To: design team. Subject: kick-off, under-ride driverless vehicle and its cart

A firm that rents handling equipment to factories wants a low driverless vehicle that drives under a load cart, takes it along and leaves it. We design both vehicle and cart, and build 200 sets a year. Sets change site every few weeks, and get knocked about by people who don't own them.

- Load: 900 kg on the cart. This includes the users' steel container, 1,420 × 760 × 1,185 mm, which stands on feet and skids 2 to 68 mm in from its long sides.
- At least 0.8 m/s on the level, fully loaded, nose first or tail first.
- It should turn on the spot with any load; rented aisles are narrow.
- Coupled, no more than 1.5 m wide and 2.1 m long. The load surface is no higher than 500 mm.
- Vehicle and empty cart travel together on a 500 kg tail lift.
- Dry shop floors, IP20, with dips of 10 mm. No tape, wires or reflectors on the customer's floor.
- People park carts by hand, up to 20 mm to one side.
- 24 V, five hours between charges. It must use the buyer's floor stations: two sprung contacts, 50 mm between centres and 20 mm high.
- EN ISO 3691-4 for driverless trucks.
- A worn drive wheel is changed on site within 30 minutes.
- With a flat battery, two people must be able to free the vehicle from its cart and push it clear.

We have our own fabrication, machining and assembly shops. Suppliers cover castings, forgings, extrusions, gears, springs, plastic and rubber moulding, heat treatment, coating, wiring and circuit boards.

# The design

**Carry the cart, or pull it**

With 900 kg of load and about 100 kg of cart, 1,000 kg has to move. Lifting it takes 9.8 kN and puts a tonne on the vehicle's wheels. Swivel castors that fit a low body, 128 mm high, carry 150 kg each; the 400 kg size stands 195 mm high. If the cart keeps its load on its own castors, the vehicle only pulls. Breaking loaded castors away takes about 6.5% of the weight, 0.065 × 9,810 = 640 N. So I tow.

The cart has four swivel castors, so on one pin it would swing. Two rising pins, 600 mm apart on the centre line, hold its heading. The front pin gets a 33 mm round hole and the rear one a slot, so an error in spacing can't jam them, and the front pin is sized for the whole pull.

The heights follow. The body is 370 mm high and the status light reaches 380. The cart's 50 mm tubes run from 395 to 445, which leaves 15 mm of air. Two rails, 710 mm apart, lie under the container's feet. As the vehicle drives in, the cart's castors can swing to about 45 mm from its bumpers.

**Two wheels in the middle**

Running both ways and turning on the spot suggest two driven wheels at mid-length, with a pair of castors at each end. Two steered drive units could also move sideways, but need four motors for a motion nobody asks for.

Each wheel has a 24 V, 400 W servo motor of 1.27 N m, a 10:1 planetary reducer and an 18:54 spur pair. At 90% efficiency that is 1.27 × 30 × 0.9 = 34 N m. On a 90 mm radius two wheels pull 755 N, and 3,000 rpm gives 0.94 m/s. A start needs 640 N, plus about 35 N for the vehicle's own castors. The drivers hold the pull under 750 N.

A motor with reducer, brake and encoder is 214 mm long, and there are 244 mm between the gear cases, so two won't fit end to end. The spur pair's 72 mm centre distance puts one ahead of the axle and one behind. Each 25 mm axle runs in two 6205 bearings in a flanged housing that reaches into the cupped wheel. The wheel's middle lies 7.5 mm from that of the outer bearing, and its load stays out of the reducer.

**Grip on a bad floor**

The castor pairs stand 1,040 mm apart. With rigid drive wheels, a 10 mm dip between them would take the tyres off the floor. So the drives hang on a carrier that rocks ±3° on a lengthwise shaft and slides ±15 mm on four posts.

Four springs press it down. They are long and soft: 212 mm free, 106 mm fitted, 2.9 N/mm, 311 N each. With the module's own weight I estimate 1,665 N on the tyres, or 1,000 N of grip at a friction of 0.6. A 10 mm dip costs 4 × 2.9 × 10 = 116 N, and guide friction perhaps 170 N more. That leaves 1,380 N, or 830 N of grip. Springs of 10 N/mm would lose 400 N in the same dip.

**Catching a crooked cart**

A motor that drives a pin upward stalls when the hole isn't there. I let two tension springs raise each pin, and a worm gearmotor push it down by a crank and roller. The vehicle raises its pins 150 mm short of their holes. They wait under the catch plates, and roll there on a ball in each tip, so they don't drag the unbraked cart along. A 12° funnel, 84 mm wide at its mouth, leads a 30 mm pin in from 27 mm to either side.

Drawing a pin under pull is the hard case. At mid-stroke the springs give 122 N, and I estimate at most 270 N of friction: 392 N × 32 mm = 12.5 N m, against 15 N m rated. The worm holds the pin down without a brake. Raised, the pin is loaded 47 mm above its bush. At the drives' peak of 1,110 N that bends it with 52 N m, or 20 MPa in 30 mm of hardened shafting.

**Seeing, stopping, charging**

A safety laser scanner at each end also maps the site, so the floor needs no marks. Each looks through a slot that runs 180 mm back along the sides, which opens about 220°. Below the slot there is a pressure-sensitive edge. Stop buttons and edges open two contactors in series, and the spring brakes close.

The battery is 24 V, 60 Ah, in the tail; 14 kg of steel in the nose balances it. Two copper pads hang 15 mm above the floor, so they press the station's 20 mm contacts down by 5 mm. A small backup battery feeds two buttons on the nose, ahead of the cart: one releases the brakes, the other draws the pins.

Battery and drive cables run along one wall and most signals along the other. The motor leads pass through glands, with a sideways run that takes up the suspension's travel.

**Making 200 a year**

This volume suits laser, press brake and welding better than press tools. The frame is S235, 4 to 10 mm thick, with tabs that set the bulkheads in the side walls. Covers are 2 mm DC01. The M4 screws that hold the large ones to the frame pass through 5.5 mm holes, because a welded frame is never exact. Wheel cores, axles and sleeves are turned from C45. The gears are hobbed and case-hardened. The gear cases are milled from 6061; a casting would need a pattern, and the same bores machined afterwards. Only the tyres need a mould, since the tread is vulcanised onto its core. The cart is sawn tube and laser-cut plate.

The frame is welded and coated first, then takes castors, counterweight and pin units. The drive module is built on a bench and lifted in from below. Electrics, harness and battery follow, then scanners, end covers, sides, hoods and deck. To change a drive wheel, one jacks the body, takes off the skirt and a screwed door, undoes one end screw and draws the wheel out through the side wall.

**Against the brief**

- 900 kg: with the castors in line, a start takes an estimated 675 N of the drives' 750 N. Carts parked by hand may have them standing across, which takes more, so the test of the twin wheels below must include that start. The cart is to be tested. On a flat floor each castor carries about 250 kg. If one hangs and the frame doesn't twist, two carry about 500 kg each, 100 kg more than the 400 kg size may. So the cart stands on 550 kg castors, 205 mm high, whose wheels, seen from above, swing about 9 mm clear of the sheet aprons round the cart's legs.
- 0.8 m/s: met, 0.94 m/s.
- Both directions: to be tested. When it reverses under load, the castors swing round, and the train may yaw by an estimated 7° over the first 0.3 m. The room that this takes in an aisle has to be worked out.
- Turning on the spot: missed above 500 kg, to be tested below. Swinging loaded castors from rest takes more than the tyres' grip, so heavier loads enter a turn rolling, on a curve of 1 m or more. The cart's castors need twin wheels, which scrub less but must still carry 500 kg a castor and swing clear of the aprons, and a test at 1,000 kg; if that fails, the drives need more torque, since their peak of 1,110 N is hardly above the grip of 1,000 N, and more spring force, with ballast to hold the body down against it.
- Size: met, 1.28 × 1.84 m of the 1.5 × 2.1 m allowed, with the load at 445 mm of 500.
- Tail lift: met. The parts of both add up to about 330 kg, well under 500, which leaves 170 kg for those still to come.
- 10 mm dips: 830 N of grip covers the pull. The brakes can make 2 × 1.3 × 30 / 0.09 = 870 N, so a tyre may slide in an emergency stop there. How far the train then runs on must be calculated, and its speed or brakes set to suit. To be tested.
- Carts 20 mm aside: the funnels take 27 mm; that a loaded cart follows them is to be tested.
- No floor marks: none are laid, as the scanners map the site. How well it steers by that map, also from their new height, is to be tested.
- Five hours: 1,440 Wh at an assumed mean of 260 W gives 5.5 h, or 5.3 h with 12 W more for the cart's two scanners. An aged battery holds less, so its capacity must be chosen for the end of its life; to be tested.
- Charging contacts: met in spacing and height, with pads 50 mm between centres and 15 mm up, over contacts of 20 mm.
- IP20: missed by the body, which is open below, so it stays on dry floors. The live parts inside, which are studs, the charging contacts' bolts, motor tags and two circuit boards, need IP20 covers of their own, to be laid out round their cables and then tested.
- EN ISO 3691-4: missed as drawn, then to be tested, and my main worry. The slot lies 288 to 335 mm up, so the scanners look over someone lying on the floor. They must scan below 200 mm, the height of the standard's lying test piece, and both ends need a new layout. With a cart on, its rear posts shade the rear scanner, and its tail reaches 320 mm past the rear safety edge. So each rear leg of the cart needs a low scanner, which plugs itself into the safety controller on coupling. The rear stop button is out of reach under the cart, whose tail needs one too.
- 30-minute wheel change, and rescue with a flat battery: provided for, to be tested.
- Knocks and moves between sites: not shown. The buyer must say what blows to expect; the cart's legs, the castors and the safety edges' rails are then to be checked against them.

**What the model still lacks**

The low scanners on vehicle and cart, the cart's stop button, a battery sized for the end of its life, the twin castor wheels, with any torque, spring force and ballast that their test calls for, and the IP20 covers aren't in the model that follows yet. They all hold up its release.

design.py (build123d, millimetres) builds the pieces and their assembly, and ends with product, the parts list, where each made piece names the folder of its shop programs. Its other words: bodies: what moves as one, the first standing still; joins: how the copies of a body hold; joints: a tree, each at 0 in the pose drawn; stops: copies that meet at the end of a range; couples: gears, screws, belts and cables; followers: pushed along until they touch; rolls: how it runs on the floor; springs: their two ends; cables: drawn only; order: each copy with the way it comes from, and how far; show: about six seconds of the product at work; along: threaded on before the wire is fixed; carries: the load of its use; yearly: how many are made in a year; spec: the ratings, loads, sizes and flows of such a product; drives: what moves each axis; tools: tool points with their payload. Part 1 of 5:

FILE: design.py
"""Under-ride laser-guided AGV with two lifting tow pins, and the cart that it tows. The nose points to -y."""

import math
from functools import cache

from build123d import *


# ---- Body
HALF_W, HALF_L, DECK_Z, CORNER_R = 300, 730, 370, 50
SKIN, SKIN_R, GAP = 2, 3, 0.5  # covers: thickness, inside radius, joint between two
EDGE_BREAK = 0.3  # on cut edges that a hand meets; it is cut or tumbled, and not drawn
BELT_Z, SEAM_Y = 210, 620  # white covers over the dark body; where the end covers meet the sides
SLOT_Z0, SLOT_Z1, SLOT_Y = 288, 335, 550  # the scanners look out through this slot
DECK_HALF_W, DECK_HALF_L, DECK_GAP, HOOD_PLAY = 268, 352, 2, 1.5  # gap and play take up the welded frame's error and the coats
NOTCH_W, NOTCH_Z = 46, 222  # for the scanner's status lamps
STOP_AT, MARKER_X, MARKER_Z = (212, 249), 118, 243
WELL_D, WELL_DEEP, WELL_WALL = 60, 28, 3  # the stop button is sunk in a well, 19 behind the safety edge's face
SLIT_X, SLIT_PITCH, SLIT_W, SLIT_H = -194, 29, 7, 20
PULL_Y, PULL_Z, PULL_W, PULL_H = 117, 238, 14, 42
HATCH_X, HATCH_Z, HATCH_W, HATCH_H, HATCH_LAP = 134, 141, 196, 126, 18
INDICATOR_Y, INDICATOR_Z, INDICATOR_W, INDICATOR_H, INDICATOR_T = 657, 122, 38, 90, 6
CONSOLE_Y, CONSOLE_W, CONSOLE_L, CONSOLE_LAP = -512, 490, 306, 18
DISPLAY_Y, DISPLAY_W, DISPLAY_L = -528, 156, 88
LENS_AT, LENS_W, LENS_L, LENS_T, LENS_R, LENS_SEAT = (-72, -420), 300, 76, 8, 6, (6.5, 3)
LED_W, LED_L, PCB, STANDOFF = 280, 56, 1.6, 12
BUMPER_Z0, BUMPER_Z1, BUMPER_HALF_W, BUMPER_Y, BUMPER_END = 25, 70, 313, 760, 450
RAIL_T, RAIL_Z0, RAIL_Z1 = 3, 42, 68  # the rail's cut edges lie sunk between panel and safety edge
RAIL_Z, TONGUE_END = 52, 425  # the lower panels' tongues run on past the safety edge
SKIRT_T, SKIRT_HALF_L, SKIRT_TOP, STRIP_H = 3, 420, 62, 20
GUARD_Y, GUARD_X, GUARD_HOLE_X = 608, 60, -190  # V-shaped back of the slot
PANEL_HOLE = 22.3
CONSOLE_BUTTONS = {"Reset button": (-195, -505), "Release button": (-150, -505), "Uncouple button": (-150, -550)}  # flush and black, clear of the cart
ARCH_W, ARCH_Z, ARCH_R, DOOR_LAP = 200, 195, 30, 20  # a drive wheel comes out through the side wall

# ---- Frame
WALL, WALL_R, WALL_END, WALL_FLANGE = 4, 5, 678, 55
OUTER_X, TOP_Z = HALF_W - SKIN, DECK_Z - SKIN
INNER_X = OUTER_X - WALL
FLOOR_Z, FLOOR_T = 40, 6
FLOOR_TOP = FLOOR_Z + FLOOR_T
BULKHEAD_Y, BULKHEAD_TOP, BULKHEAD_FLANGE, FLANGE_LINE = (200, 400), 344, 36, 24  # flange and its line of holes, from the web
TABS, TAB_L, TAB_PLAY = [(54, 12), (305, 30)], 3.5, 0.3  # height and width: they set the bulkheads in slots of the side walls
LEDGE_X, LEDGE_Y, LEDGE_L, LINER_PLAY = 222, 636, 80, 2  # the slot liners lie on these
GROMMET_D, TRUNK_X, TRUNK_Z = 50, 258, 286
GLANDS, GLAND_THREAD = [(160, 86), (200, 86)], (20, 1.5)  # they grip the motor and encoder cables
CASTOR_X, CASTOR_Y, CASTOR_WELL = 195, 520, 184
TIE_BUNDLE, TIE_SPACER, TIE_X = 40, 30, TRUNK_X - 29  # the trunks hang from the inner bulkheads in screw-eye ties
BRIDGE_END, BRIDGE_T, PLATE = 580, 10, 8
WEIGHT_Y, WEIGHT_W, WEIGHT_L, WEIGHT_H, WEIGHT_THREAD = -490, 180, 140, 70, 14  # 14 kg in the nose balance the battery over the drive axle
# Swivel castors: wheel, tread, height, plate, plate thickness, holes, hole, trail, hub, axle, fork sheet, race, race height
CASTOR = dict(d=100, w=32, h=128, plate=(100, 85), pt=3, holes=(80, 60), hole=9, trail=38, hub=44, axle=10, t=2.5, race=64, rh=10)
CART_CASTOR = dict(d=160, w=50, h=205, plate=(140, 110), pt=4, holes=(105, 80), hole=11, trail=55, hub=60, axle=12, t=5, race=86, rh=14)
BRIDGE_TOP = CASTOR["h"] + BRIDGE_T

# ---- Wheel drive; places are distances from the centre line
TRACK, WHEEL_D, TREAD_W, TREAD_R = 460, 180, 76, 6
CORE_D, CORE_W, CORE_BORE, CORE_WEB = 150, 80, 136, 28
CORE_HOLES, CORE_HOLE_D, CORE_PCD = 6, 25, 90
AXLE_Z = WHEEL_D / 2
MODULE, PINION_TEETH, GEAR_TEETH, BACKLASH, REDUCTION = 2, 18, 54, 0.12, 10
CENTRES = MODULE * (PINION_TEETH + GEAR_TEETH) / 2
CHEEK_X, CHEEK_T, CHEEK_HALF_L = 160, 10, 120
CASE_T, CASE_FLOOR, CASE_BACK, CASE_HALF_H, CASE_R = 38, 11, 64, 63, 16
CASE_X, CASE_THREAD, CASE_SEAT = CHEEK_X - CASE_T, 18, (10, 5)
GEAR_ROOM, PINION_ROOM, CLIP_ROOM, CLIP_ROOM_DEEP = 116, 84, 44, 4
CASE_SCREWS = [(x, s * 48) for x in (-50, 106) for s in (-1, 1)]
CASE_DOWELS, DOWEL_D, DOWEL_L = [(62, 52), (62, -52)], 6, 16
GEAR_X, GEAR_FACE, GEAR_L, GEAR_HUB = 136, 18, 24, 44
PINION_X, PINION_FACE, PINION_L, PINION_HUB = 127, 20, 28, 24
AXLE_D, AXLE_X0, AXLE_X1, COLLAR_D = 25, 132, 269.5, 31
BEARING_D, BEARING_W, BEARING_X = 52, 15, (172, 215)  # 6205
SPACER_D, SPACER_L, SEAL_D, SEAL_W = 30, 12, 47, 7
HOUSING_X, HOUSING_L, HOUSING_D, HOUSING_FLANGE, HOUSING_FLANGE_T, HOUSING_PCD, HOUSING_LIP = 162, 78, 66, 100, 10, 84, 40
KEY_W, KEY_H, KEY_L, KEY_SUNK, KEY_X = 8, 7, 20, 4, (148, 256)  # DIN 6885 A
SERVO_SQUARE, SERVO_SPIGOT, SERVO_PCD, SERVO_SHAFT = 60, 50, 70, 14  # 60 mm servo flange
REDUCER_L, MOTOR_L, BRAKE_L, ENCODER_L = 68, 96, 32, 18
MOTOR_SOCKET, ENCODER_SOCKET = -40, -MOTOR_L - BRAKE_L - ENCODER_L / 2  # behind the motor's flange
HUB_SCREW = (12, 5, -57)  # across the slit of the reducer's clamping hub

# ---- Suspension
CARRIER_L, CARRIER_Z, PIVOT_Z, SUPPORT_Z, ROCK, BOUNCE = 190, 162, 192, 218, 3, 15
SUPPORT_TOP, FIXING_Z = SUPPORT_Z + PLATE, BULKHEAD_TOP - WALL - PLATE
LUG_T, LUG_Y, LUG_R, LUG_HALF_W, LUG_TIP, HEEL_X, END_PLAY = 12, 62, 21, CHEEK_X + CHEEK_T, 10, 60, 0.6
BUSH_BORE, BUSH_D, BUSH_FLANGE, BUSH_FLANGE_T = 20, 26, 32, 3
HANGER_Y = LUG_Y + LUG_T + BUSH_FLANGE_T + END_PLAY
SHAFT_HALF_L, KEEPER_T, KEEPER_X, KEEPER_SCREWS = 100, 5, 6, [(18, -9), (18, 9)]  # the keeper lies in a slot of the shaft
POST_X, POST_Y, POST_D, POST_COLLAR, POST_SPIGOT, POST_SPIGOT_L, POST_END = 80, 143, 25, 35, 16, 7, 126
POST_PLAY, POST_FLOAT = 0.06, 0.5  # in its bushes; in the fixing plate, so that the four can be set to their sleeves
SLEEVE_D, SLEEVE_NECK, SLEEVE_UP, SLEEVE_DOWN, SLEEVE_FLANGE, SLEEVE_PCD = 36, 35.5, 83, 78, 66, 54  # the neck stands inside the spring
LINER_D, LINER_L, LINER_FLANGE, LINER_T = 28, 21.5, 35, 1.5  # PTFE-lined bushes, 141 apart: 170 N of friction under 640 N of pull
SPRING_D, SPRING_WIRE, SPRING_COILS, SPRING_FREE = 46, 4, 12, 212  # 2.9 N/mm, 311 N as fitted: 1,665 N on the tyres, and still 1,380 N in a 10 mm dip
SPRING_L = FIXING_Z - SUPPORT_TOP
END_WASHER, PINION_WASHER, LOCK_WASHER = (33, 6), (20, 4), 2.5  # diameter and thickness
RUN, SLIP, TIGHT = 0.04, 0.02, 0.008  # off the shaft for a running and a slip fit; on it under a ball bearing

# ---- Tow pin unit, about the pin's axis with its motor at +x
PIN_Y, PIN_D, PIN_TOP, STROKE, PIN_SPIGOT = 300, 30, 439, 60, 24
BALL_D, BALL_CUP, BALL_SUNK, BALL_RIM, BALL_OUT = 12, 22, 8.7, 27, 8  # ball transfer unit in the tip: a waiting pin rolls under the cart, and doesn't drag it
PIN_PLATE_T, PIN_PLATE_HALF_W = 12, 62
GUIDE_D, GUIDE_L, GUIDE_FLANGE, GUIDE_FLANGE_T, GUIDE_PCD, GUIDE_SINK = 45, 123, 74, 10, 60, 6.1  # plain bronze bush: 2 MPa at the drives' peak of 1,110 N, and it bears 25
BLOCK_Z, BLOCK_T, BLOCK_X0, BLOCK_X1, BLOCK_HALF_W, TRIP_Y = 153, 30, -23, 37, 42, 22
BLOCK_MID, BLOCK_TOP = BLOCK_Z + BLOCK_T / 2, BLOCK_Z + BLOCK_T
BUFFER_BORE, BUFFER_L = 31, BULKHEAD_TOP + PIN_PLATE_T + GUIDE_FLANGE_T - GUIDE_L - BLOCK_TOP  # 350 N/mm: it gives 3.2 mm to the 1.8 J of a pin that snaps in
ROLLER_GAP = 4  # so the block never strikes the roller
BOX_BACK, BOX_FRONT, BOX_HALF_W, BOX_Z = 56, -30, 52, 80
SHOULDER_D, SLOT_PLAY, OVERRUN, ANCHOR_Z, ANCHOR_PITCH = 8, 1.2, 2, 330, 12  # the slots run on past both dead centres
PULL_SPRING_D, PULL_SPRING_WIRE, PULL_SPRING_COILS, PULL_SPRING_FREE, PULL_SPRING_Y = 18, 2, 48, 126, 62.5  # 0.83 N/mm: 36 N up, 86 N down, and 990 MPa in the hooks
PULL_SPRING_L = ANCHOR_Z - BLOCK_MID + SHOULDER_D  # inside the hooks, which bear on the far sides of their screws
ROLLER_D, ROLLER_W, ROLLER_BORE = 22, 7, 8  # 608
CRANK_R, CRANK_X, CRANK_T, CRANK_END_R, CRANK_COLLAR, CRANK_COLLAR_T = (STROKE + ROLLER_GAP) / 2, 39, 10, 12.5, 11, 1.5
CRANK_Z = BLOCK_TOP + ROLLER_GAP + ROLLER_D / 2 - CRANK_R
SENSE_GAP, CRANK_SWITCH = 2, (BOX_BACK, 0, CRANK_Z + CRANK_R + 6)  # it sees the crank's end at the top, wherever the pin is
WORM_SHAFT, WORM_FLAT, WORM_OUT, WORM_PILOT = 12, 10.5, BOX_BACK - CRANK_X, 20
WORM_HOLES = [(x, y) for x in (-33, 19) for y in (-22, 22)]
WORM_RATED, WORM_PEAK = 15, 24  # N m at 2 A, and at the driver's limit of 3.2 A; a pin takes 4 free, 12 under 640 N of pull, 15 under all that the brakes hold
COVER_X, COVER_LEG, COVER_Z0, COVER_Z1, COVER_SCREW_X = -38, -12, 88, 188, -21
CAP_D, CAP_T, CAP_PCD, WIPER_D, WIPER_T, WIPER_LIP = 100, 6, 86, 38, 4, 29.2
CART_SENSOR_AT = (95, -255)

# ---- Electrics
SCANNER_Y, SCANNER_Z, SCANNER_W, SCANNER_L, SCANNER_H = 670, 196, 102, 105, 152
SCANNER_FEET, LEVEL_T = [(-35, 20), (35, 20), (0, -35)], 6
STAND_T, STAND_HALF_W, STAND_Y, STAND_FOOT, STAND_TIP = 5, 60, 618, 584, 718
BATTERY_Y, BATTERY_W, BATTERY_L, BATTERY_H, TRAY_HALF_W, TRAY_H, STRAP_W = 477, 400, 130, 200, 236, 40, 60
BACKUP_Z, BACKUP_SIZE, BACKUP_EARS, BACKUP_EAR_T = 100, (80, 76, 44), 112, 3  # on the front scanner stand: width, height and depth
FOAM_X, FOAM_SIZE, FOAM_GAP = 183, (24, 50, 5), 3.5  # pads under the strap, squeezed by 30%
MOUNT_H, TRAY_Y0, TRAY_Y1 = 20, 412, 580
SHELF_Z = BRIDGE_TOP + MOUNT_H + SKIN
COMPUTER_AT, DIN_AT, DIN_L, IO_AT, IO_W, IO_L = (-135, -490), (20, -490), 140, (155, -490), 110, 120
DRIVER_AT, CONTACTORS_AT, RETURN_AT = (175, -296), [(-205, -265), (-140, -265)], (-172, -335)
FUSE_AT, JUNCTION_AT = (0, -565), (-140, -INDICATOR_Y)  # the fuse stands beside the battery, open to the top
# The pads ride onto the station's sprung floor contacts, 50 apart and 20 high: these pass 5 under the safety edges, and are pressed down by 5
CHARGE_Y, CHARGE_W, CHARGE_L, CHARGE_T = -500, 140, 130, 20
PAD_X, PAD_W, PAD_L, PAD_T, RAMP_L, RAMP_ANGLE = 25, 30, 140, 5, 40, 15
FERRULE_D, FERRULE_FLANGE, FERRULE_T = 10, 16, 3  # the contact screws clamp pad, ferrule and lug, metal on metal
FERRULE_SEAT_D, FERRULE_SEAT_Z, FERRULE_PLAY = 18, 18.5, 0.1  # the flanges' seats are measured from the pads' face, whatever the sheet's thickness
FERRULE_L = FERRULE_SEAT_Z + FERRULE_PLAY
SERVICE_X, SERVICE_Y, SERVICE_W, SERVICE_H, SERVICE_FOOT, SERVICE_T = 140, -690, 150, 140, 75, 3
SERVICE_UNITS = {"Pendant socket": (84, 162), "Network socket": (84, 120), "Key switch": (126, HATCH_Z), "Main switch": (180, HATCH_Z)}  # behind the hatch

# ---- Cart, about its own middle
CART_Y, CART_W, CART_L, CART_Z = 330, 1280, 1500, 445
TUBE, TUBE_R = 50, 6
TUBE_WALL, HEAVY_WALL = 2, 3  # the long tubes and the legs have the heavy wall: 50 MPa under the payload, 110 if one castor hangs
CART_UNDER = CART_Z - TUBE
LEG_W, LEG_L, LEG_T, LEG_ROUND, CART_CASTOR_IN = 250, 260, 8, 110, 145
APRON_T, APRON_Z0, APRON_Z1, APRON_RETURN = 2, 98, 225, 45
CART_PAD_T, CORNER_PAD, SIDE_PAD = 2, (190, 250), (150, 170)
CART_RAIL_X, CROSS_Y = 355, (-415, -125, 185)
CATCH_HALF_W, CATCH_AHEAD, CATCH_BEHIND, CATCH_HOLE, CATCH_SLOT = 60, 70, 190, 33, 20  # about the pin's hole
FUNNEL_T, FUNNEL_ANGLE, FUNNEL_NECK, FUNNEL_L = 15, 12, 20, 120  # 84 wide at its mouth: it takes a pin that is 27 off
CATCH_Z, CATCH_T, REFLECTOR = CART_UNDER + FUNNEL_T, 6, (60, 40, 4)
BIN_Y, BIN_W, BIN_L, BIN_FOOT, BIN_BASE, BIN_H, BIN_LID, BIN_HORN = -35, 760, 1420, 105, 160, 1105, 40, 42

# ---- Threads and screws
PITCH = {3: 0.5, 4: 0.7, 5: 0.8, 6: 1, 8: 1.25, 10: 1.5}
CLEAR = {3: 3.4, 4: 4.5, 5: 5.5, 6: 6.6, 8: 9, 10: 11}
CLINCH_HOLE = {3: 4.2, 4: 5.4, 5: 6.4, 6: 8.7}
COVER_HOLE = 5.5  # round an M4 screw: room for the welded frame's error
UP, DOWN, RIGHT, LEFT, FORE, AFT = (0, 0, 1), (0, 0, -1), (1, 0, 0), (-1, 0, 0), (0, -1, 0), (0, 1, 0)
BOTH = (-1, 1)
ON_BASE, FROM_TOP = (Align.CENTER, Align.CENTER, Align.MIN), (Align.CENTER, Align.CENTER, Align.MAX)


def grid(centre, dx, dy):
    return [(centre[0] + a * dx / 2, centre[1] + b * dy / 2) for a in BOTH for b in BOTH]


def ring(pcd, count, start=0, centre=(0, 0)):
    turns = [math.radians(start + 360 * k / count) for k in range(count)]
    return [(centre[0] + pcd / 2 * math.cos(a), centre[1] + pcd / 2 * math.sin(a)) for a in turns]


def level(points, z):
    return [(x, y, z) for x, y in points]


def flank(points, x):
    return [(x, y, z) for y, z in points]


def front(points, y):
    return [(x, y, z) for x, z in points]


# Screw patterns, drawn for the nose; the tail is the same, turned half round
DECK_SCREWS = [(s * 256, y) for s in BOTH for y in (-300, -100, 100, 300)]
HOOD_SCREWS = [(s * 256, y) for s in BOTH for y in (-400, -520, -650)]
SIDE_SCREWS = [(y, 224) for y in (-580, -290, 0, 290, 580)] + [(y, 346) for y in (-590, 0, 590)]
SHELL_SCREWS = [(-635, 262), (-663, 262)]
PANEL_SCREWS = [(-645, 190), (-629, 80), (-TONGUE_END - 12, RAIL_Z)]  # all clear of the safety edge
LINER_SCREWS = [(LEDGE_X + 10, -LEDGE_Y + s * 25) for s in BOTH]
DOOR_SCREWS = [(s * (ARCH_W + DOOR_LAP) / 2, z) for s in BOTH for z in (75, ARCH_Z)]
EDGE_LEAD, LEAD_HOLE = (-95, RAIL_Z), 8
INDICATOR_SCREWS = [(-INDICATOR_Y, INDICATOR_Z + s * 35) for s in BOTH]
SKIRT_SCREWS = [(s * y, SKIRT_TOP - STRIP_H / 2) for s in BOTH for y in (125, 250, 375)]
HATCH_SCREWS = grid((HATCH_X, HATCH_Z), HATCH_W - HATCH_LAP, HATCH_H - HATCH_LAP)
CONSOLE_SCREWS = grid((0, CONSOLE_Y), CONSOLE_W - CONSOLE_LAP, CONSOLE_L - CONSOLE_LAP)
DISPLAY_SCREWS = grid((0, DISPLAY_Y), DISPLAY_W + 20, DISPLAY_L)
LED_HOLES = grid((0, 0), LED_W - 12, LED_L - 12)
IO_HOLES = grid((0, 0), IO_W - 10, IO_L - 10)
IO_ROWS = {
    1: ["front motor", "front crank", "cart sensor", "rear pin down", "rear pin up", "rear crank", "rear motor", "rear lamps"],
    -1: ["front pin up", "front pin down", "status light", "interlocks", "bus", "supply", "motor supply", "front lamps"],
}
IO_PORTS = {name: (side * 44, 13 * (3.5 - k)) for side, names in IO_ROWS.items() for k, name in enumerate(names)} | {"rescue": (-12, -32.5)}
LED_PORT = (118, -14)
CASTOR_SCREWS = [p for s in BOTH for p in grid((s * CASTOR_X, -CASTOR_Y), *CASTOR["holes"])]
WEIGHT_SCREWS = grid((0, WEIGHT_Y), WEIGHT_W - 30, 50)
STRAP_SCREWS = grid((0, -BATTERY_Y), 2 * TRAY_HALF_W - 26, STRAP_W - 26)
MOUNTS = [(s * 226, y) for s in BOTH for y in (-424, -569)]
COMPUTER_SCREWS, DIN_SCREWS = grid(COMPUTER_AT, 140, 80), [(DIN_AT[0] + s * 62, DIN_AT[1]) for s in BOTH]
DRIVER_SCREWS = grid(DRIVER_AT, 80, 112)
CONTACTOR_SCREWS = [(x, y + s * 34) for x, y in CONTACTORS_AT for s in BOTH]
FUSE_SCREWS, RETURN_SCREWS = [[(x + s * 48, y) for s in BOTH] for x, y in (FUSE_AT, RETURN_AT)]
JUNCTION_SCREWS = [(JUNCTION_AT[0] + s * 69, JUNCTION_AT[1]) for s in BOTH]
STAND_SCREWS = [(s * 35, -STAND_FOOT - 11) for s in BOTH]
BACKUP_SCREWS = [(s * (BACKUP_EARS / 2 - 8), BACKUP_Z) for s in BOTH]
SERVICE_SCREWS = [(SERVICE_X + s * 60, SERVICE_Y + SERVICE_FOOT - 13) for s in BOTH]
CHARGE_SCREWS, PAD_SCREWS = grid((0, CHARGE_Y), CHARGE_W - 20, CHARGE_L - 20), grid((0, CHARGE_Y), 2 * PAD_X, 60)
FIXING_SCREWS = [(s * x, b * (BULKHEAD_Y[0] - FLANGE_LINE)) for s in BOTH for x in (115, 150) for b in BOTH]
PIN_PLATE_X = (-40, 40)
PIN_PLATE_SCREWS = [(x, PIN_Y - y + FLANGE_LINE) for x in PIN_PLATE_X for y in BULKHEAD_Y]
COVER_SCREWS = [(COVER_SCREW_X, COVER_Z0 + 10), (COVER_SCREW_X, COVER_Z1 - 10)]
POSTS = grid((0, 0), 2 * POST_X, 2 * POST_Y)
TOOLING_HOLES = [(s * 98, 0) for s in BOTH]  # the support plate is held by these while it is bored
SLEEVE_SCREWS = [p for post in POSTS for p in ring(SLEEVE_PCD, 3, math.copysign(90, post[1]), post)]
CAP_SCREWS = ring(CAP_PCD, 4, 45)


# ---- Features


def on(point, way, across=None):
    """A place whose z points along way."""
    return Location(Plane(point, x_dir=across or ((0, 1, 0) if abs(way[0]) > 0.99 else (1, 0, 0)), z_dir=way))


def bore(points, way, d, depth):
    """Holes that start at the points, on a face that looks along way."""
    with Locations(*[on(p, way) for p in points]):
        Cylinder(d / 2, depth, align=FROM_TOP, mode=Mode.SUBTRACT)


def tap_drill(d):
    return math.ceil((d - PITCH[d]) * 10 - 1e-6) / 10


def blind_tap(points, way, d, depth):
    bore(points, way, d, depth)
    bore(points, way, tap_drill(d), depth + 3 * PITCH[d])


def window(plane, centres, w, h, r, depth):
    """Round-cornered openings, cut to that depth on both sides of the plane."""
    with BuildSketch(plane) as opening:
        with Locations(*centres):
            RectangleRounded(w, h, r) if r < min(w, h) / 2 else SlotOverall(max(w, h), min(w, h), rotation=90 * (h > w))
    extrude(opening.sketch, amount=depth, both=True, mode=Mode.SUBTRACT)


def block(x0, x1, y0, y1, z0, z1, mode=Mode.ADD):
    with Locations(((x0 + x1) / 2, (y0 + y1) / 2, (z0 + z1) / 2)):
        Box(abs(x1 - x0), abs(y1 - y0), abs(z1 - z0), mode=mode)


def rod(points, way, d, length):
    with Locations(*[on(p, way) for p in points]):
        Cylinder(d / 2, length, align=ON_BASE)


def outline(corners):
    """A face through the corners (x, y) or (x, y, radius), which run anticlockwise."""
    with BuildSketch() as face:
        Polygon(*[c[:2] for c in corners], align=None)
        for x, y, radius in [c for c in corners if len(c) == 3]:
            fillet(face.vertices().sort_by_distance((x, y, 0))[0], radius)
    return face.sketch


def fold(points, t, r):
    """The section of a folded sheet: one face runs through the points, and the metal lies to their left."""
    points = [Vector(*p) for p in points]
    lefts = [Vector(0, 0, 1).cross(b - a).normalized() for a, b in zip(points, points[1:])]
    near, far = [], []
    for p, a, b in zip(points, lefts[:1] + lefts, lefts + lefts[-1:]):
        q, turn = p + (a + b) * (t / (1 + a.dot(b))), a.cross(b).Z
        radii = [(), ()] if abs(turn) < 1e-9 else [(r + t,), (r,)] if turn > 0 else [(r,), (r + t,)]
        near.append((p.X, p.Y, *radii[0]))
        far.append((q.X, q.Y, *radii[1]))
    return outline(near + far[::-1])


def wrap(z0, z1, out=0, t=SKIN, end=SEAM_Y):
    """A band round the nose from seam to seam, its outside so far beyond the body's."""
    x, y = HALF_W + out, -HALF_L - out
    extrude(Pos(0, 0, z0) * fold([(-x, -end), (-x, y), (x, y), (x, -end)], t, CORNER_R + out - t), amount=z1 - z0)


def turned(profile, mode=Mode.ADD):
    """Revolves (diameter, z) about the z axis."""
    with BuildSketch(Plane.XZ) as section:
        Polygon(*[(d / 2, z) for d, z in profile], align=None)
    revolve(section.sketch, axis=Axis.Z, mode=mode)


def tube(d, hole, length):
    with BuildPart() as part:
        Cylinder(d / 2, length, align=ON_BASE)
        bore([(0, 0, length)], UP, hole, length)
    return part.part


def teeth(count):
    """Involute spur gear, 20 degrees, with a tooth on +x."""
    pitch, angle = MODULE * count / 2, math.radians(20)
    base, root, tip = pitch * math.cos(angle), pitch - 1.25 * MODULE, pitch + MODULE
    involute = lambda a: math.tan(a) - a
    half = lambda r: (math.pi * MODULE - BACKLASH) / 4 / pitch + involute(angle) - involute(math.acos(min(base / r, 1)))
    polar = lambda r, a: (r * math.cos(a), r * math.sin(a))
    radii = [root + 0.4 * MODULE + (tip - root - 0.4 * MODULE) * k / 6 for k in range(7)]
    side = [(root, half(radii[0]) + 0.12 * MODULE / root)] + [(r, half(r)) for r in radii]
    with BuildSketch() as gear:
        with BuildLine():
            for a in [2 * math.pi * k / count for k in range(count)]:
                rise, fall = [polar(r, a - h) for r, h in side], [polar(r, a + h) for r, h in side]
                Spline(*rise)
                ThreePointArc(rise[-1], polar(tip, a), fall[-1])
                Spline(*fall)
                ThreePointArc(fall[0], polar(root, a + math.pi / count), polar(root, a + 2 * math.pi / count - side[0][1]))
        make_face()
    return gear.sketch


# ---- Frame


@cache
def make_side_wall():
    with BuildPart() as wall:
        extrude(Plane.XZ * fold([(OUTER_X, FLOOR_Z), (OUTER_X, TOP_Z), (OUTER_X - WALL_FLANGE, TOP_Z)], WALL, WALL_R), amount=WALL_END, both=True)
        side = Plane.YZ.offset(OUTER_X)
        window(side, [(s * (SLOT_Y + 100), (SLOT_Z0 + SLOT_Z1) / 2) for s in BOTH], 200, SLOT_Z1 - SLOT_Z0, 4, WALL)
        window(side, [(0, 283)], 340, 90, 15, WALL)
        window(side, [(s * PIN_Y, 283) for s in BOTH], 150, 90, 15, WALL)
        window(side, [(s * BATTERY_Y, 283) for s in BOTH], 90, 90, 15, WALL)
        window(side, [(0, FLOOR_Z)], ARCH_W, 2 * (ARCH_Z - FLOOR_Z), ARCH_R, WALL)
        window(side, [(s * WALL_END, INDICATOR_Z) for s in BOTH], 60, INDICATOR_H - 4, 4, WALL)  # the indicators' nuts and leads slide in here
        for z, wide in TABS:
            with Locations(*[(OUTER_X, s * (y + WALL / 2), z) for s in BOTH for y in BULKHEAD_Y]):
                Box(2 * WALL, WALL + TAB_PLAY, wide + TAB_PLAY, mode=Mode.SUBTRACT)
        ends = [(s * y, z) for y, z in PANEL_SCREWS + SHELL_SCREWS for s in BOTH]
        bore(flank(SIDE_SCREWS + SKIRT_SCREWS + DOOR_SCREWS + ends, OUTER_X), RIGHT, 4, WALL)
        bore(level({(x, s * y) for x, y in DECK_SCREWS + HOOD_SCREWS for s in BOTH if x > 0}, TOP_Z), UP, 4, WALL)
    return wall.part


@cache
def make_floor_plate():
    tip = -HALF_L + SKIN + GAP
    with BuildPart() as floor:
        extrude(outline([(-INNER_X, -BULKHEAD_Y[0]), (-INNER_X, tip, 44), (INNER_X, tip, 44), (INNER_X, -BULKHEAD_Y[0])]), amount=FLOOR_T)
        bore([(s * CASTOR_X, -CASTOR_Y, FLOOR_T) for s in BOTH], UP, CASTOR_WELL, FLOOR_T)
        window(Plane.XY, [(0, CHARGE_Y)], 90, 90, 10, FLOOR_T)  # the charging contacts' bolts stand clear in here
        bore(level(DRIVER_SCREWS + CONTACTOR_SCREWS + RETURN_SCREWS + JUNCTION_SCREWS + SERVICE_SCREWS + CHARGE_SCREWS + STAND_SCREWS, FLOOR_T), UP, 5, FLOOR_T)
        bore(level(WEIGHT_SCREWS, FLOOR_T), UP, CLEAR[8], FLOOR_T)
        bore([(0, -HALF_L + 30, FLOOR_T)], UP, 12, FLOOR_T)  # drain
    return floor.part


@cache
def make_counterweight():
    with BuildPart() as weight:
        Box(WEIGHT_W, WEIGHT_L, WEIGHT_H, align=ON_BASE)
        blind_tap([(x, y - WEIGHT_Y, 0) for x, y in WEIGHT_SCREWS], DOWN, 8, WEIGHT_THREAD)
    return weight.part


@cache
def make_bulkhead():
    with BuildPart() as bulkhead:
        extrude(Plane.YZ * fold([(BULKHEAD_FLANGE, BULKHEAD_TOP), (-WALL, BULKHEAD_TOP), (-WALL, FLOOR_TOP)], WALL, WALL_R), amount=INNER_X, both=True)
        for z, wide in TABS:
            block(-INNER_X - TAB_L, INNER_X + TAB_L, -WALL, 0, z - wide / 2, z + wide / 2)
        window(Plane.XZ, [(0, 232)], 200, 150, 20, WALL)
        window(Plane.XZ, [(s * 172, 232) for s in BOTH], 96, 150, 20, WALL)
        window(Plane.XZ, [(0, 88)], 200, 44, 20, WALL)
        bore(front([(-TRUNK_X, TRUNK_Z), (TRUNK_X, TRUNK_Z)], 0), AFT, GROMMET_D, WALL)
        bore(front(GLANDS, 0), AFT, GLAND_THREAD[0], WALL)
        bore([(x, FLANGE_LINE, BULKHEAD_TOP) for x in PIN_PLATE_X], UP, CLINCH_HOLE[6], WALL)
        bore([(s * TIE_X, FLANGE_LINE, BULKHEAD_TOP) for s in BOTH], UP, 4, WALL)
        bore([(x, FLANGE_LINE, BULKHEAD_TOP) for x, y in FIXING_SCREWS if y < 0], UP, CLEAR[8], WALL)
    return bulkhead.part


@cache
def make_castor_bridge():
    with BuildPart() as bridge:
        block(-INNER_X, INNER_X, -BRIDGE_END, -BULKHEAD_Y[1] - WALL, 0, BRIDGE_T)
        window(Plane.XY, [(0, -490)], 220, 100, 25, BRIDGE_T)
        bore(level(CASTOR_SCREWS, BRIDGE_T), UP, 8, BRIDGE_T)
        bore(level(STRAP_SCREWS + MOUNTS, BRIDGE_T), UP, 6, BRIDGE_T)
        bore(level(FUSE_SCREWS, BRIDGE_T), UP, 5, BRIDGE_T)
    return bridge.part


@cache
def make_ledge():
    with BuildPart() as ledge:
        extrude(outline([(LEDGE_X, LEDGE_L / 2, 8), (LEDGE_X, -LEDGE_L / 2, 8), (INNER_X, -LEDGE_L / 2), (INNER_X, LEDGE_L / 2)]), amount=WALL)
        bore([(x, y + LEDGE_Y, WALL) for x, y in LINER_SCREWS], UP, 4, WALL)
    return ledge.part


# ---- Covers


def lower_panel():
    wrap(FLOOR_Z, BELT_Z - GAP)
    for s in BOTH:
        block(s * OUTER_X, s * HALF_W, -SEAM_Y, -TONGUE_END, FLOOR_Z, RAIL_Z1)
        bore(flank(PANEL_SCREWS, s * HALF_W), (s, 0, 0), COVER_HOLE, SKIN)
        bore(flank(INDICATOR_SCREWS, s * HALF_W), (s, 0, 0), CLINCH_HOLE[4], SKIN)
        bore([(s * HALF_W, -INDICATOR_Y, INDICATOR_Z)], (s, 0, 0), 12, SKIN)
    bore(front([EDGE_LEAD], -HALF_L), FORE, LEAD_HOLE, SKIN)  # the safety edge's lead


@cache
def make_front_panel():
    with BuildPart() as panel:
        lower_panel()
        window(Plane.XZ.offset(HALF_L), [(HATCH_X, HATCH_Z)], HATCH_W - 2 * HATCH_LAP, HATCH_H - 2 * HATCH_LAP, 8, SKIN)
        bore(front(HATCH_SCREWS, -HALF_L), FORE, CLINCH_HOLE[4], SKIN)
    return panel.part


@cache
def make_rear_panel():
    with BuildPart() as panel:
        lower_panel()
    return panel.part


@cache
def make_hatch():
    with BuildPart() as hatch:
        with BuildSketch():
            RectangleRounded(HATCH_W, HATCH_H, 6)
        extrude(amount=SKIN)
        bore([(x - HATCH_X, z - HATCH_Z, SKIN) for x, z in HATCH_SCREWS], UP, CLEAR[4], SKIN)
    return hatch.part


@cache
def make_end_shell():
    with BuildPart() as shell:
        wrap(BELT_Z, SLOT_Z0)
        window(Plane.XZ.offset(HALF_L), [(0, SLOT_Z0)], NOTCH_W, 2 * (SLOT_Z0 - NOTCH_Z), NOTCH_W / 2, SKIN)
        bore(front([STOP_AT], -HALF_L), FORE, WELL_D, SKIN)
        bore([(s * MARKER_X, -HALF_L, MARKER_Z) for s in BOTH], FORE, 10.2, SKIN)
        for s in BOTH:
            bore(flank(SHELL_SCREWS, s * HALF_W), (s, 0, 0), COVER_HOLE, SKIN)
    return shell.part


WELL_OUTSIDE = [(WELL_D + 2 * WELL_WALL, 0), (WELL_D + 2 * WELL_WALL, 1 - WELL_DEEP), (WELL_D + 2 * WELL_WALL - 2, -WELL_DEEP)]
WELL_INSIDE = [(WELL_D, 0), (WELL_D, SKIN - WELL_DEEP), (PANEL_HOLE, SKIN - WELL_DEEP), (PANEL_HOLE, -WELL_DEEP)]


@cache
def make_button_well():
    """Its rim, at z = 0, lies on the shell's inside."""
    with BuildPart() as well:
        turned(WELL_OUTSIDE + WELL_INSIDE[::-1])
    return well.part


@cache
def make_wheel_door():
    z0, z1 = SKIRT_TOP + GAP, BELT_Z - GAP
    with BuildPart() as door:
        with BuildSketch():
            with Locations((0, (z0 + z1) / 2)):
                RectangleRounded(ARCH_W + 2 * DOOR_LAP, z1 - z0, 3)
        extrude(amount=SKIN)
        bore(level(DOOR_SCREWS, SKIN), UP, CLEAR[4], SKIN)
    return door.part


@cache
def make_side_cover():
    with BuildPart() as cover:
        extrude(Plane.XZ * fold([(HALF_W, BELT_Z), (HALF_W, DECK_Z), (DECK_HALF_W + DECK_GAP, DECK_Z)], SKIN, SKIN_R), amount=SEAM_Y - GAP, both=True)
        side = Plane.YZ.offset(HALF_W)
        window(side, [(s * (SLOT_Y + 100), (SLOT_Z0 + SLOT_Z1) / 2) for s in BOTH], 200, SLOT_Z1 - SLOT_Z0, 4, SKIN)
        window(side, [(PULL_Y, PULL_Z)], PULL_W, PULL_H, PULL_W / 2, SKIN)
        bore(flank(SIDE_SCREWS, HALF_W), RIGHT, COVER_HOLE, SKIN)
    return cover.part


@cache
def make_hood_rim():
    with BuildPart() as rim:
        wrap(SLOT_Z1, TOP_Z, HOOD_PLAY)
        window(Plane.XZ.offset(HALF_L + HOOD_PLAY), [(SLIT_X + k * SLIT_PITCH, (SLOT_Z1 + TOP_Z) / 2) for k in (-1, 0, 1)], SLIT_W, SLIT_H, SLIT_W / 2, SKIN)
    return rim.part


def hood():
    x = HALF_W + HOOD_PLAY
    right = [(x, -HALF_L - HOOD_PLAY, CORNER_R + HOOD_PLAY), (x, -SEAM_Y), (DECK_HALF_W, -SEAM_Y), (DECK_HALF_W, -DECK_HALF_L - GAP)]
    extrude(outline(right + [(-c[0], *c[1:]) for c in right[::-1]]), amount=SKIN)
    bore(level(HOOD_SCREWS, SKIN), UP, COVER_HOLE, SKIN)


@cache
def make_front_hood():
    with BuildPart() as top:
        hood()
        window(Plane.XY, [(0, CONSOLE_Y)], CONSOLE_W - 2 * CONSOLE_LAP, CONSOLE_L - 2 * CONSOLE_LAP, 10, SKIN)
        bore(level(CONSOLE_SCREWS, SKIN), UP, CLINCH_HOLE[4], SKIN)
    return top.part


@cache
def make_rear_hood():
    with BuildPart() as top:
        hood()
    return top.part


@cache
def make_deck():
    with BuildPart() as deck:
        block(-DECK_HALF_W, DECK_HALF_W, -DECK_HALF_L, DECK_HALF_L, 0, SKIN)
        bore(level(DECK_SCREWS, SKIN), UP, COVER_HOLE, SKIN)
        bore([(0, s * PIN_Y, SKIN) for s in BOTH], UP, WIPER_D + 4, SKIN)
        bore([(x, y + s * PIN_Y, SKIN) for x, y in CAP_SCREWS for s in BOTH], UP, CLINCH_HOLE[4], SKIN)
        bore(level([CART_SENSOR_AT], SKIN), UP, 18.3, SKIN)
    return deck.part


@cache
def make_console():
    with BuildPart() as console:
        with BuildSketch():
            with Locations((0, CONSOLE_Y)):
                RectangleRounded(CONSOLE_W, CONSOLE_L, 10)
        extrude(amount=SKIN)
        window(Plane.XY, [(0, DISPLAY_Y)], DISPLAY_W + 1, DISPLAY_L + 1, 2, SKIN)
        window(Plane.XY, [LENS_AT], LED_W - 34, LED_L - 12, 10, SKIN)
        bore(level(CONSOLE_SCREWS + DISPLAY_SCREWS, SKIN), UP, CLEAR[4], SKIN)
        bore(level(CONSOLE_BUTTONS.values(), SKIN), UP, PANEL_HOLE, SKIN)
        bore([(LENS_AT[0] + x, LENS_AT[1] + y, SKIN) for x, y in LED_HOLES], UP, CLEAR[3], SKIN)
    return console.part


@cache
def make_status_lens():
    with BuildPart() as lens:
        with BuildSketch():
            RectangleRounded(LENS_W, LENS_L, 16)
        extrude(amount=LENS_T)
        fillet(lens.edges().group_by(Axis.Z)[-1], LENS_R)
        bore(level(LED_HOLES, LENS_T), UP, CLEAR[3], LENS_T)
        bore(level(LED_HOLES, LENS_T), UP, *LENS_SEAT)
    return lens.part


@cache
def make_slot_floor():
    side, tip = INNER_X - LINER_PLAY, -HALF_L + SKIN + GAP
    right = [(SCANNER_W / 2 + 2, -GUARD_Y - 6, 4), (SCANNER_W / 2 + 2, tip), (side, tip, 44), (side, -SLOT_Y + 4), (GUARD_X, -GUARD_Y + 8)]
    with BuildPart() as floor:
        extrude(Pos(0, 0, SLOT_Z0 - SKIN) * outline(right + [(-c[0], *c[1:]) for c in right[::-1]]), amount=SKIN)
        bore([(s * x, y, SLOT_Z0) for x, y in LINER_SCREWS for s in BOTH], UP, COVER_HOLE, SKIN)
    return floor.part


GUARD_LINE = [(-INNER_X + 8, -SLOT_Y - 4), (-GUARD_X, -GUARD_Y), (GUARD_X, -GUARD_Y), (INNER_X - 8, -SLOT_Y - 4)]
GUARD_WING = (Vector(*GUARD_LINE[1]) - Vector(*GUARD_LINE[0])).normalized()
GUARD_FACE = tuple(GUARD_WING.cross(Vector(UP)))
GUARD_HOLE = (GUARD_HOLE_X, -GUARD_Y + (GUARD_HOLE_X + GUARD_X) * GUARD_WING.Y / GUARD_WING.X, 336)


@cache
def make_slot_guard():
    with BuildPart() as guard:
        extrude(Pos(0, 0, SLOT_Z0) * fold(GUARD_LINE, SKIN, SKIN_R), amount=TOP_Z - WALL - 4 - SLOT_Z0)
        bore([GUARD_HOLE], GUARD_FACE, PANEL_HOLE, SKIN)
    return guard.part


@cache
def make_bumper_rail():
    with BuildPart() as rail:
        wrap(RAIL_Z0, RAIL_Z1, RAIL_T, RAIL_T, BUMPER_END)
        bore(front([EDGE_LEAD], -HALF_L - RAIL_T), FORE, LEAD_HOLE, RAIL_T)
    return rail.part


def side_strip(z0, t):
    with BuildPart() as strip:
        with BuildSketch():
            with Locations((0, (z0 + SKIRT_TOP) / 2)):
                RectangleRounded(2 * SKIRT_HALF_L, SKIRT_TOP - z0, 3)
        extrude(amount=t)
        bore(level(SKIRT_SCREWS, t), UP, CLEAR[4], t)
    return strip.part


@cache
def make_skirt():
    return side_strip(BUMPER_Z0, SKIRT_T)


@cache
def make_skirt_strip():
    return side_strip(SKIRT_TOP - STRIP_H, SKIN)


# ---- Wheel drive: z runs outward along the axle, x toward the pinion


@cache
def make_cheek():
    top = CARRIER_Z - AXLE_Z
    with BuildPart() as cheek:
        extrude(outline([(-CHEEK_HALF_L, top), (-CHEEK_HALF_L, 20, 16), (-CASE_BACK, -CASE_HALF_H, 16), (CHEEK_HALF_L, -CASE_HALF_H, CASE_R), (CHEEK_HALF_L, top)]), amount=CHEEK_T)
        bore([(0, 0, CHEEK_T)], UP, HOUSING_D, CHEEK_T)
        bore(level(ring(HOUSING_PCD, 6), CHEEK_T), UP, 6, CHEEK_T)
        bore(level(CASE_SCREWS, CHEEK_T), UP, CLEAR[6], CHEEK_T)
        bore(level(CASE_DOWELS, CHEEK_T), UP, DOWEL_D, CHEEK_T)
    return cheek.part


@cache
def make_gear_case():
    with BuildPart() as case:
        with BuildSketch():
            with Locations(((CHEEK_HALF_L - CASE_BACK) / 2, 0)):
                RectangleRounded(CHEEK_HALF_L + CASE_BACK, 2 * CASE_HALF_H, CASE_R)
        extrude(amount=CASE_T)
        bore([(0, 0, CASE_T)], UP, GEAR_ROOM, CASE_T - CASE_FLOOR)
        bore([(CENTRES, 0, CASE_T)], UP, PINION_ROOM, CASE_T - CASE_FLOOR)
        bore([(0, 0, CASE_FLOOR)], UP, CLIP_ROOM, CLIP_ROOM_DEEP)
        bore([(CENTRES, 0, CASE_FLOOR)], UP, SERVO_SPIGOT, CASE_FLOOR)
        screws = level(ring(SERVO_PCD, 4, 45, (CENTRES, 0)), CASE_FLOOR)
        bore(screws, UP, CLEAR[5], CASE_FLOOR)
        bore(screws, UP, *CASE_SEAT)
        blind_tap(level(CASE_SCREWS, CASE_T), UP, 6, CASE_THREAD)
        bore(level(CASE_DOWELS, CASE_T), UP, DOWEL_D, DOWEL_L / 2)
        bore(level(CASE_DOWELS, CASE_T), UP, DOWEL_D - 0.2, DOWEL_L / 2 + 2)
    return case.part


def keyed_bore(d, length, width, reach):
    turned([(0, 0), (d + 1, 0), (d, 0.5), (d, length - 0.5), (d + 1, length), (0, length)], Mode.SUBTRACT)
    block(0, reach, -width / 2, width / 2, 0, length, Mode.SUBTRACT)


HUB_KEYWAY, PINION_KEYWAY = (KEY_W, 15.8), (5, 9.3)  # DIN 6885: width, and reach from the axis


@cache
def make_wheel_gear():
    with BuildPart() as gear:
        extrude(teeth(GEAR_TEETH), amount=GEAR_FACE)
        Cylinder(GEAR_HUB / 2, GEAR_L, align=ON_BASE)
        keyed_bore(AXLE_D, GEAR_L, *HUB_KEYWAY)
    return gear.part


@cache
def make_pinion():
    with BuildPart() as pinion:
        extrude(Pos(0, 0, PINION_L - PINION_FACE) * teeth(PINION_TEETH), amount=PINION_FACE)
        Cylinder(PINION_HUB / 2, PINION_L, align=ON_BASE)
        keyed_bore(SERVO_SHAFT, PINION_L, *PINION_KEYWAY)
    return pinion.part


AXLE_GROOVE, AXLE_THREAD = (23.9, GEAR_X - 1.5, GEAR_X - 0.2), 24  # DIN 471 25: diameter, from, to
AXLE_PROFILE = [
    (d, x - AXLE_X0)
    for d, x in [
        (AXLE_D - 1, AXLE_X0), (AXLE_D - SLIP, AXLE_X0 + 0.5), (AXLE_D - SLIP, BEARING_X[0] - 0.5), (AXLE_D + TIGHT, BEARING_X[0]),
        (AXLE_D + TIGHT, BEARING_X[0] + BEARING_W), (COLLAR_D, BEARING_X[0] + BEARING_W), (COLLAR_D, BEARING_X[1]), (AXLE_D + TIGHT, BEARING_X[1]),
        (AXLE_D + TIGHT, BEARING_X[1] + BEARING_W), (AXLE_D - SLIP, BEARING_X[1] + BEARING_W + 0.5), (AXLE_D - SLIP, AXLE_X1 - 1), (AXLE_D - 2, AXLE_X1),
    ]
]


def solid_profile(profile):
    return [(0, profile[0][1]), *profile, (0, profile[-1][1])]


def groove(d, z0, z1):
    turned([(d, z0), (d + 10, z0), (d + 10, z1), (d, z1)], Mode.SUBTRACT)


@cache
def make_axle():
    with BuildPart() as axle:
        turned(solid_profile(AXLE_PROFILE))
        groove(AXLE_GROOVE[0], AXLE_GROOVE[1] - AXLE_X0, AXLE_GROOVE[2] - AXLE_X0)
        window(Plane.YZ.offset(AXLE_D / 2), [(0, x - AXLE_X0) for x in KEY_X], KEY_W, KEY_L, KEY_W / 2, KEY_SUNK)
        blind_tap([(0, 0, AXLE_X1 - AXLE_X0)], UP, 10, AXLE_THREAD)
    return axle.part


SPACER_BORE, SPACER_PROFILE = AXLE_D + 0.1, [(SPACER_D - 1, 0), (SPACER_D, 0.5), (SPACER_D, SPACER_L - 0.5), (SPACER_D - 1, SPACER_L)]


@cache
def make_axle_spacer():
    with BuildPart() as spacer:
        turned([(SPACER_BORE, 0), *SPACER_PROFILE, (SPACER_BORE, SPACER_L)])
    return spacer.part


SINK_D = 11.2  # for ISO 10642 M5


@cache
def make_end_washer():
    return tube(END_WASHER[0], CLEAR[10], END_WASHER[1])


@cache
def make_pinion_washer():
    d, t = PINION_WASHER
    with BuildPart() as washer:
        Cylinder(d / 2, t, align=ON_BASE)
        with Locations((0, 0, t)):
            CounterSinkHole(CLEAR[5] / 2, SINK_D / 2, counter_sink_angle=90)
    return washer.part


HOUSING_SPIGOT = CHEEK_X + CHEEK_T - HOUSING_X
HOUSING_SEAT = BEARING_X[1] + BEARING_W - HOUSING_X
HOUSING_GROOVE = (55, BEARING_X[0] - HOUSING_X - 2.15, BEARING_X[0] - HOUSING_X)  # DIN 472 52
HOUSING_OUTSIDE = [
    (HOUSING_D - 2, 0), (HOUSING_D - SLIP, 1), (HOUSING_D - SLIP, HOUSING_SPIGOT), (HOUSING_FLANGE, HOUSING_SPIGOT), (HOUSING_FLANGE, HOUSING_SPIGOT + HOUSING_FLANGE_T),
    (HOUSING_D, HOUSING_SPIGOT + HOUSING_FLANGE_T), (HOUSING_D, HOUSING_L - 1), (HOUSING_D - 2, HOUSING_L),
]

HOUSING_INSIDE = [
    (BEARING_D + 2, 0), (BEARING_D, 1), (BEARING_D, HOUSING_SEAT), (HOUSING_LIP, HOUSING_SEAT), (HOUSING_LIP, HOUSING_L - SEAL_W), (SEAL_D, HOUSING_L - SEAL_W),
    (SEAL_D, HOUSING_L - 1), (SEAL_D + 1, HOUSING_L),
]


@cache
def make_bearing_housing():
    d, z0, z1 = HOUSING_GROOVE
    with BuildPart() as housing:
        turned(HOUSING_OUTSIDE + HOUSING_INSIDE[::-1])
        bore([(0, 0, z1)], UP, d, z1 - z0)
        bore(level(ring(HOUSING_PCD, 6), HOUSING_SPIGOT + HOUSING_FLANGE_T), UP, CLEAR[6], HOUSING_FLANGE_T)
    return housing.part


CORE_OUTSIDE = [(CORE_D - 2, 0), (CORE_D, 1), (CORE_D, CORE_W - 1), (CORE_D - 2, CORE_W)]


@cache
def make_wheel_core():
    """z = 0 is the outer face; the cup lies over the bearing housing."""
    with BuildPart() as core:
        turned(solid_profile(CORE_OUTSIDE))
        bore([(0, 0, CORE_W)], UP, CORE_BORE, CORE_W - CORE_WEB)
        keyed_bore(AXLE_D, CORE_WEB, *HUB_KEYWAY)
        bore(level(ring(CORE_PCD, CORE_HOLES, 30), CORE_WEB), UP, CORE_HOLE_D, CORE_WEB)
    return core.part


@cache
def make_tyre():
    """Vulcanised onto the wheel core, and drawn about the core's origin."""
    with BuildPart() as tyre:
        with Locations((0, 0, CORE_W / 2)):
            Cylinder(WHEEL_D / 2, TREAD_W)
        fillet(tyre.edges().filter_by(GeomType.CIRCLE), TREAD_R)
        bore([(0, 0, CORE_W)], UP, CORE_D, CORE_W)
    return tyre.part


# ---- Suspension


@cache
def make_carrier_plate():
    with BuildPart() as plate:
        Box(2 * (CHEEK_X + CHEEK_T), CARRIER_L, PLATE, align=ON_BASE)
        window(Plane.XY, [(s * 110, 0) for s in BOTH], 56, 100, 20, PLATE)  # between the lugs' welds
        window(Plane.XY, [(0, 0)], 110, 70, 20, PLATE)
    return plate.part


@cache
def make_pivot_lug():
    """Runs from cheek to cheek as the carrier's rib. Fillet welded along both sides with 3 mm legs, which the hangers' heels clear."""
    foot = CARRIER_Z + PLATE - PIVOT_Z
    tip = foot + LUG_TIP
    with BuildPart() as lug:
        extrude(outline([(-LUG_HALF_W, foot), (LUG_HALF_W, foot), (LUG_HALF_W, tip), (LUG_R, LUG_R, 14), (-LUG_R, LUG_R, 14), (-LUG_HALF_W, tip)]), amount=LUG_T)
        bore([(0, 0, LUG_T)], UP, BUSH_D, LUG_T)
    return lug.part


@cache
def make_hanger():
    """Its heels meet the carrier plate at the ends of the rocking."""
    tilt = math.radians(ROCK)
    heel = (PIVOT_Z - CARRIER_Z - PLATE - HEEL_X * math.sin(tilt)) / math.cos(tilt)
    with BuildPart() as hanger:
        block(-HEEL_X, HEEL_X, -heel, SUPPORT_Z - PIVOT_Z, 0, LUG_T)
        bore([(0, 0, LUG_T)], UP, BUSH_BORE, LUG_T)
        bore(level(KEEPER_SCREWS, LUG_T), UP, 5, LUG_T)
    return hanger.part


SHAFT_SLOT = (HANGER_Y + LUG_T - 0.2, HANGER_Y + LUG_T + KEEPER_T + 0.2)
SHAFT_PROFILE = [(BUSH_BORE - 2, -SHAFT_HALF_L), (BUSH_BORE - RUN, 1 - SHAFT_HALF_L), (BUSH_BORE - RUN, SHAFT_HALF_L - 1), (BUSH_BORE - 2, SHAFT_HALF_L)]


@cache
def make_rocking_shaft():
    with BuildPart() as shaft:
        turned(solid_profile(SHAFT_PROFILE))
        block(KEEPER_X, BUSH_BORE, -BUSH_BORE, BUSH_BORE, *SHAFT_SLOT, Mode.SUBTRACT)
    return shaft.part


@cache
def make_keeper():
    with BuildPart() as keeper:
        with BuildSketch():
            with Locations((KEEPER_X, 0)):
                RectangleRounded(20, 34, 2, align=(Align.MIN, Align.CENTER))
        extrude(amount=KEEPER_T)
        bore(level(KEEPER_SCREWS, KEEPER_T), UP, CLEAR[5], KEEPER_T)
    return keeper.part


@cache
def make_support_plate():
    with BuildPart() as plate:
        with BuildSketch():
            RectangleRounded(2 * POST_X + 76, 2 * POST_Y + 76, 38)
        extrude(amount=PLATE)
        window(Plane.XY, [(0, 0)], 150, 100, 25, PLATE)
        bore(level(POSTS, PLATE), UP, SLEEVE_D, PLATE)
        bore(level(TOOLING_HOLES, PLATE), UP, 8, PLATE)
        bore(level(SLEEVE_SCREWS, PLATE), UP, 6, PLATE)
    return plate.part


SLEEVE_OUTSIDE = [
    (SLEEVE_D - 1, -SLEEVE_DOWN), (SLEEVE_D, 0.5 - SLEEVE_DOWN), (SLEEVE_D, -2 * PLATE), (SLEEVE_FLANGE, -2 * PLATE), (SLEEVE_FLANGE, -PLATE),
    (SLEEVE_D - SLIP, -PLATE), (SLEEVE_D - SLIP, -0.5), (SLEEVE_NECK, 0), (SLEEVE_NECK, SLEEVE_UP - 0.5), (SLEEVE_NECK - 1, SLEEVE_UP),
]
SLEEVE_INSIDE = [(LINER_D + 1, -SLEEVE_DOWN), (LINER_D, 0.5 - SLEEVE_DOWN), (LINER_D, SLEEVE_UP - 0.5), (LINER_D + 1, SLEEVE_UP)]


@cache
def make_guide_sleeve():
    with BuildPart() as sleeve:
        turned(SLEEVE_OUTSIDE + SLEEVE_INSIDE[::-1])
        bore(level(ring(SLEEVE_PCD, 3), -PLATE), UP, CLEAR[6], PLATE)
    return sleeve.part


POST_SHOULDER = SUPPORT_TOP + SLEEVE_UP + LINER_T + BOUNCE - FIXING_Z
POST_STOP = SUPPORT_TOP - SLEEVE_DOWN - LINER_T - BOUNCE - FIXING_Z
POST_GROOVE, POST_THREAD = (23.9, POST_STOP - 1.2, POST_STOP + 0.1), 22  # DIN 471 25
POST_PROFILE = [
    (POST_D - 2, POST_END - FIXING_Z), (POST_D - POST_PLAY, POST_END - FIXING_Z + 1), (POST_D - POST_PLAY, POST_SHOULDER), (POST_COLLAR, POST_SHOULDER), (POST_COLLAR, 0),
    (POST_SPIGOT, 0), (POST_SPIGOT, POST_SPIGOT_L - 0.5), (POST_SPIGOT - 1, POST_SPIGOT_L),
]


@cache
def make_guide_post():
    with BuildPart() as post:
        turned(solid_profile(POST_PROFILE))
        groove(*POST_GROOVE)
        blind_tap([(0, 0, POST_SPIGOT_L)], UP, 10, POST_THREAD)
    return post.part


@cache
def make_drive_spring():  # drawn as the tube that its coils fill
    return tube(SPRING_D, SPRING_D - 2 * SPRING_WIRE, SPRING_L)


@cache
def make_fixing_plate():
    y = BULKHEAD_Y[0] - 10
    quarter = [(110, 70, 30), (168, 150, 10), (168, y, 10), (56, y, 8), (56, 110, 15)]
    half = quarter + [(-c[0], *c[1:]) for c in quarter[::-1]]
    with BuildPart() as plate:
        extrude(outline(half + [(-c[0], -c[1], c[2]) for c in half]), amount=PLATE)
        window(Plane.XY, [(0, 0)], 130, 130, 30, PLATE)
        bore(level(POSTS, PLATE), UP, POST_SPIGOT + POST_FLOAT, PLATE)
        bore(level(FIXING_SCREWS, PLATE), UP, 8, PLATE)
    return plate.part


# ---- Tow pin unit


@cache
def make_pin_plate():
    ys = [y for _, y in PIN_PLATE_SCREWS]
    with BuildPart() as plate:
        with BuildSketch():
            with Locations((0, (min(ys) + max(ys)) / 2)):
                RectangleRounded(2 * PIN_PLATE_HALF_W, max(ys) - min(ys) + 28, 10)
        extrude(amount=PIN_PLATE_T)
        bore([(0, 0, PIN_PLATE_T)], UP, GUIDE_D, PIN_PLATE_T)
        bore(level(ring(GUIDE_PCD, 4, 45), PIN_PLATE_T), UP, 6, PIN_PLATE_T)
        bore(level(PIN_PLATE_SCREWS, PIN_PLATE_T), UP, CLEAR[6], PIN_PLATE_T)
    return plate.part


WORM_SCREWS = [(BOX_BACK - WALL, y, CRANK_Z + x) for x, y in WORM_HOLES]


@cache
def make_pin_housing():
    with BuildPart() as housing:
        section = fold([(BOX_FRONT, -BOX_HALF_W), (BOX_BACK, -BOX_HALF_W), (BOX_BACK, BOX_HALF_W), (BOX_FRONT, BOX_HALF_W)], WALL, WALL_R)
        extrude(Pos(0, 0, BOX_Z) * section, amount=BULKHEAD_TOP - BOX_Z)
        window(Plane.XZ, [(0, BLOCK_MID + ROLLER_GAP - CRANK_R)], SHOULDER_D + SLOT_PLAY, 2 * CRANK_R + SHOULDER_D + 2 * OVERRUN, SHOULDER_D, BOX_HALF_W)
        bore([CRANK_SWITCH], RIGHT, 12, WALL)
        bore([(BOX_BACK, 0, CRANK_Z)], RIGHT, WORM_PILOT + 0.3, WALL)
        bore(WORM_SCREWS, LEFT, CLEAR[4], WALL)
        for s in BOTH:
            bore([(0, s * BOX_HALF_W, ANCHOR_Z - k * ANCHOR_PITCH) for k in range(3)], (0, s, 0), 6, WALL)  # the row sets the springs' pull
            bore(front(COVER_SCREWS, s * BOX_HALF_W), (0, s, 0), 4, WALL)
    return housing.part


SWITCHES, SWITCH_X = [(TRIP_Y, BLOCK_MID), (TRIP_Y, BLOCK_MID - STROKE)], BLOCK_X0 - 4 - SENSE_GAP  # they see a bolt's head: latched, and drawn


@cache
def make_switch_plate():
    y = BOX_HALF_W + SKIN
    with BuildPart() as plate:
        extrude(Pos(0, 0, COVER_Z0) * fold([(COVER_LEG, y), (COVER_X, y), (COVER_X, -y), (COVER_LEG, -y)], SKIN, SKIN_R), amount=COVER_Z1 - COVER_Z0)
        bore(flank(SWITCHES, COVER_X), LEFT, 12.3, SKIN)
        for s in BOTH:
            bore(front(COVER_SCREWS, s * y), (0, s, 0), CLEAR[4], SKIN)
    return plate.part


BLOCK_THREAD, TRIP_THREAD = 14, 12
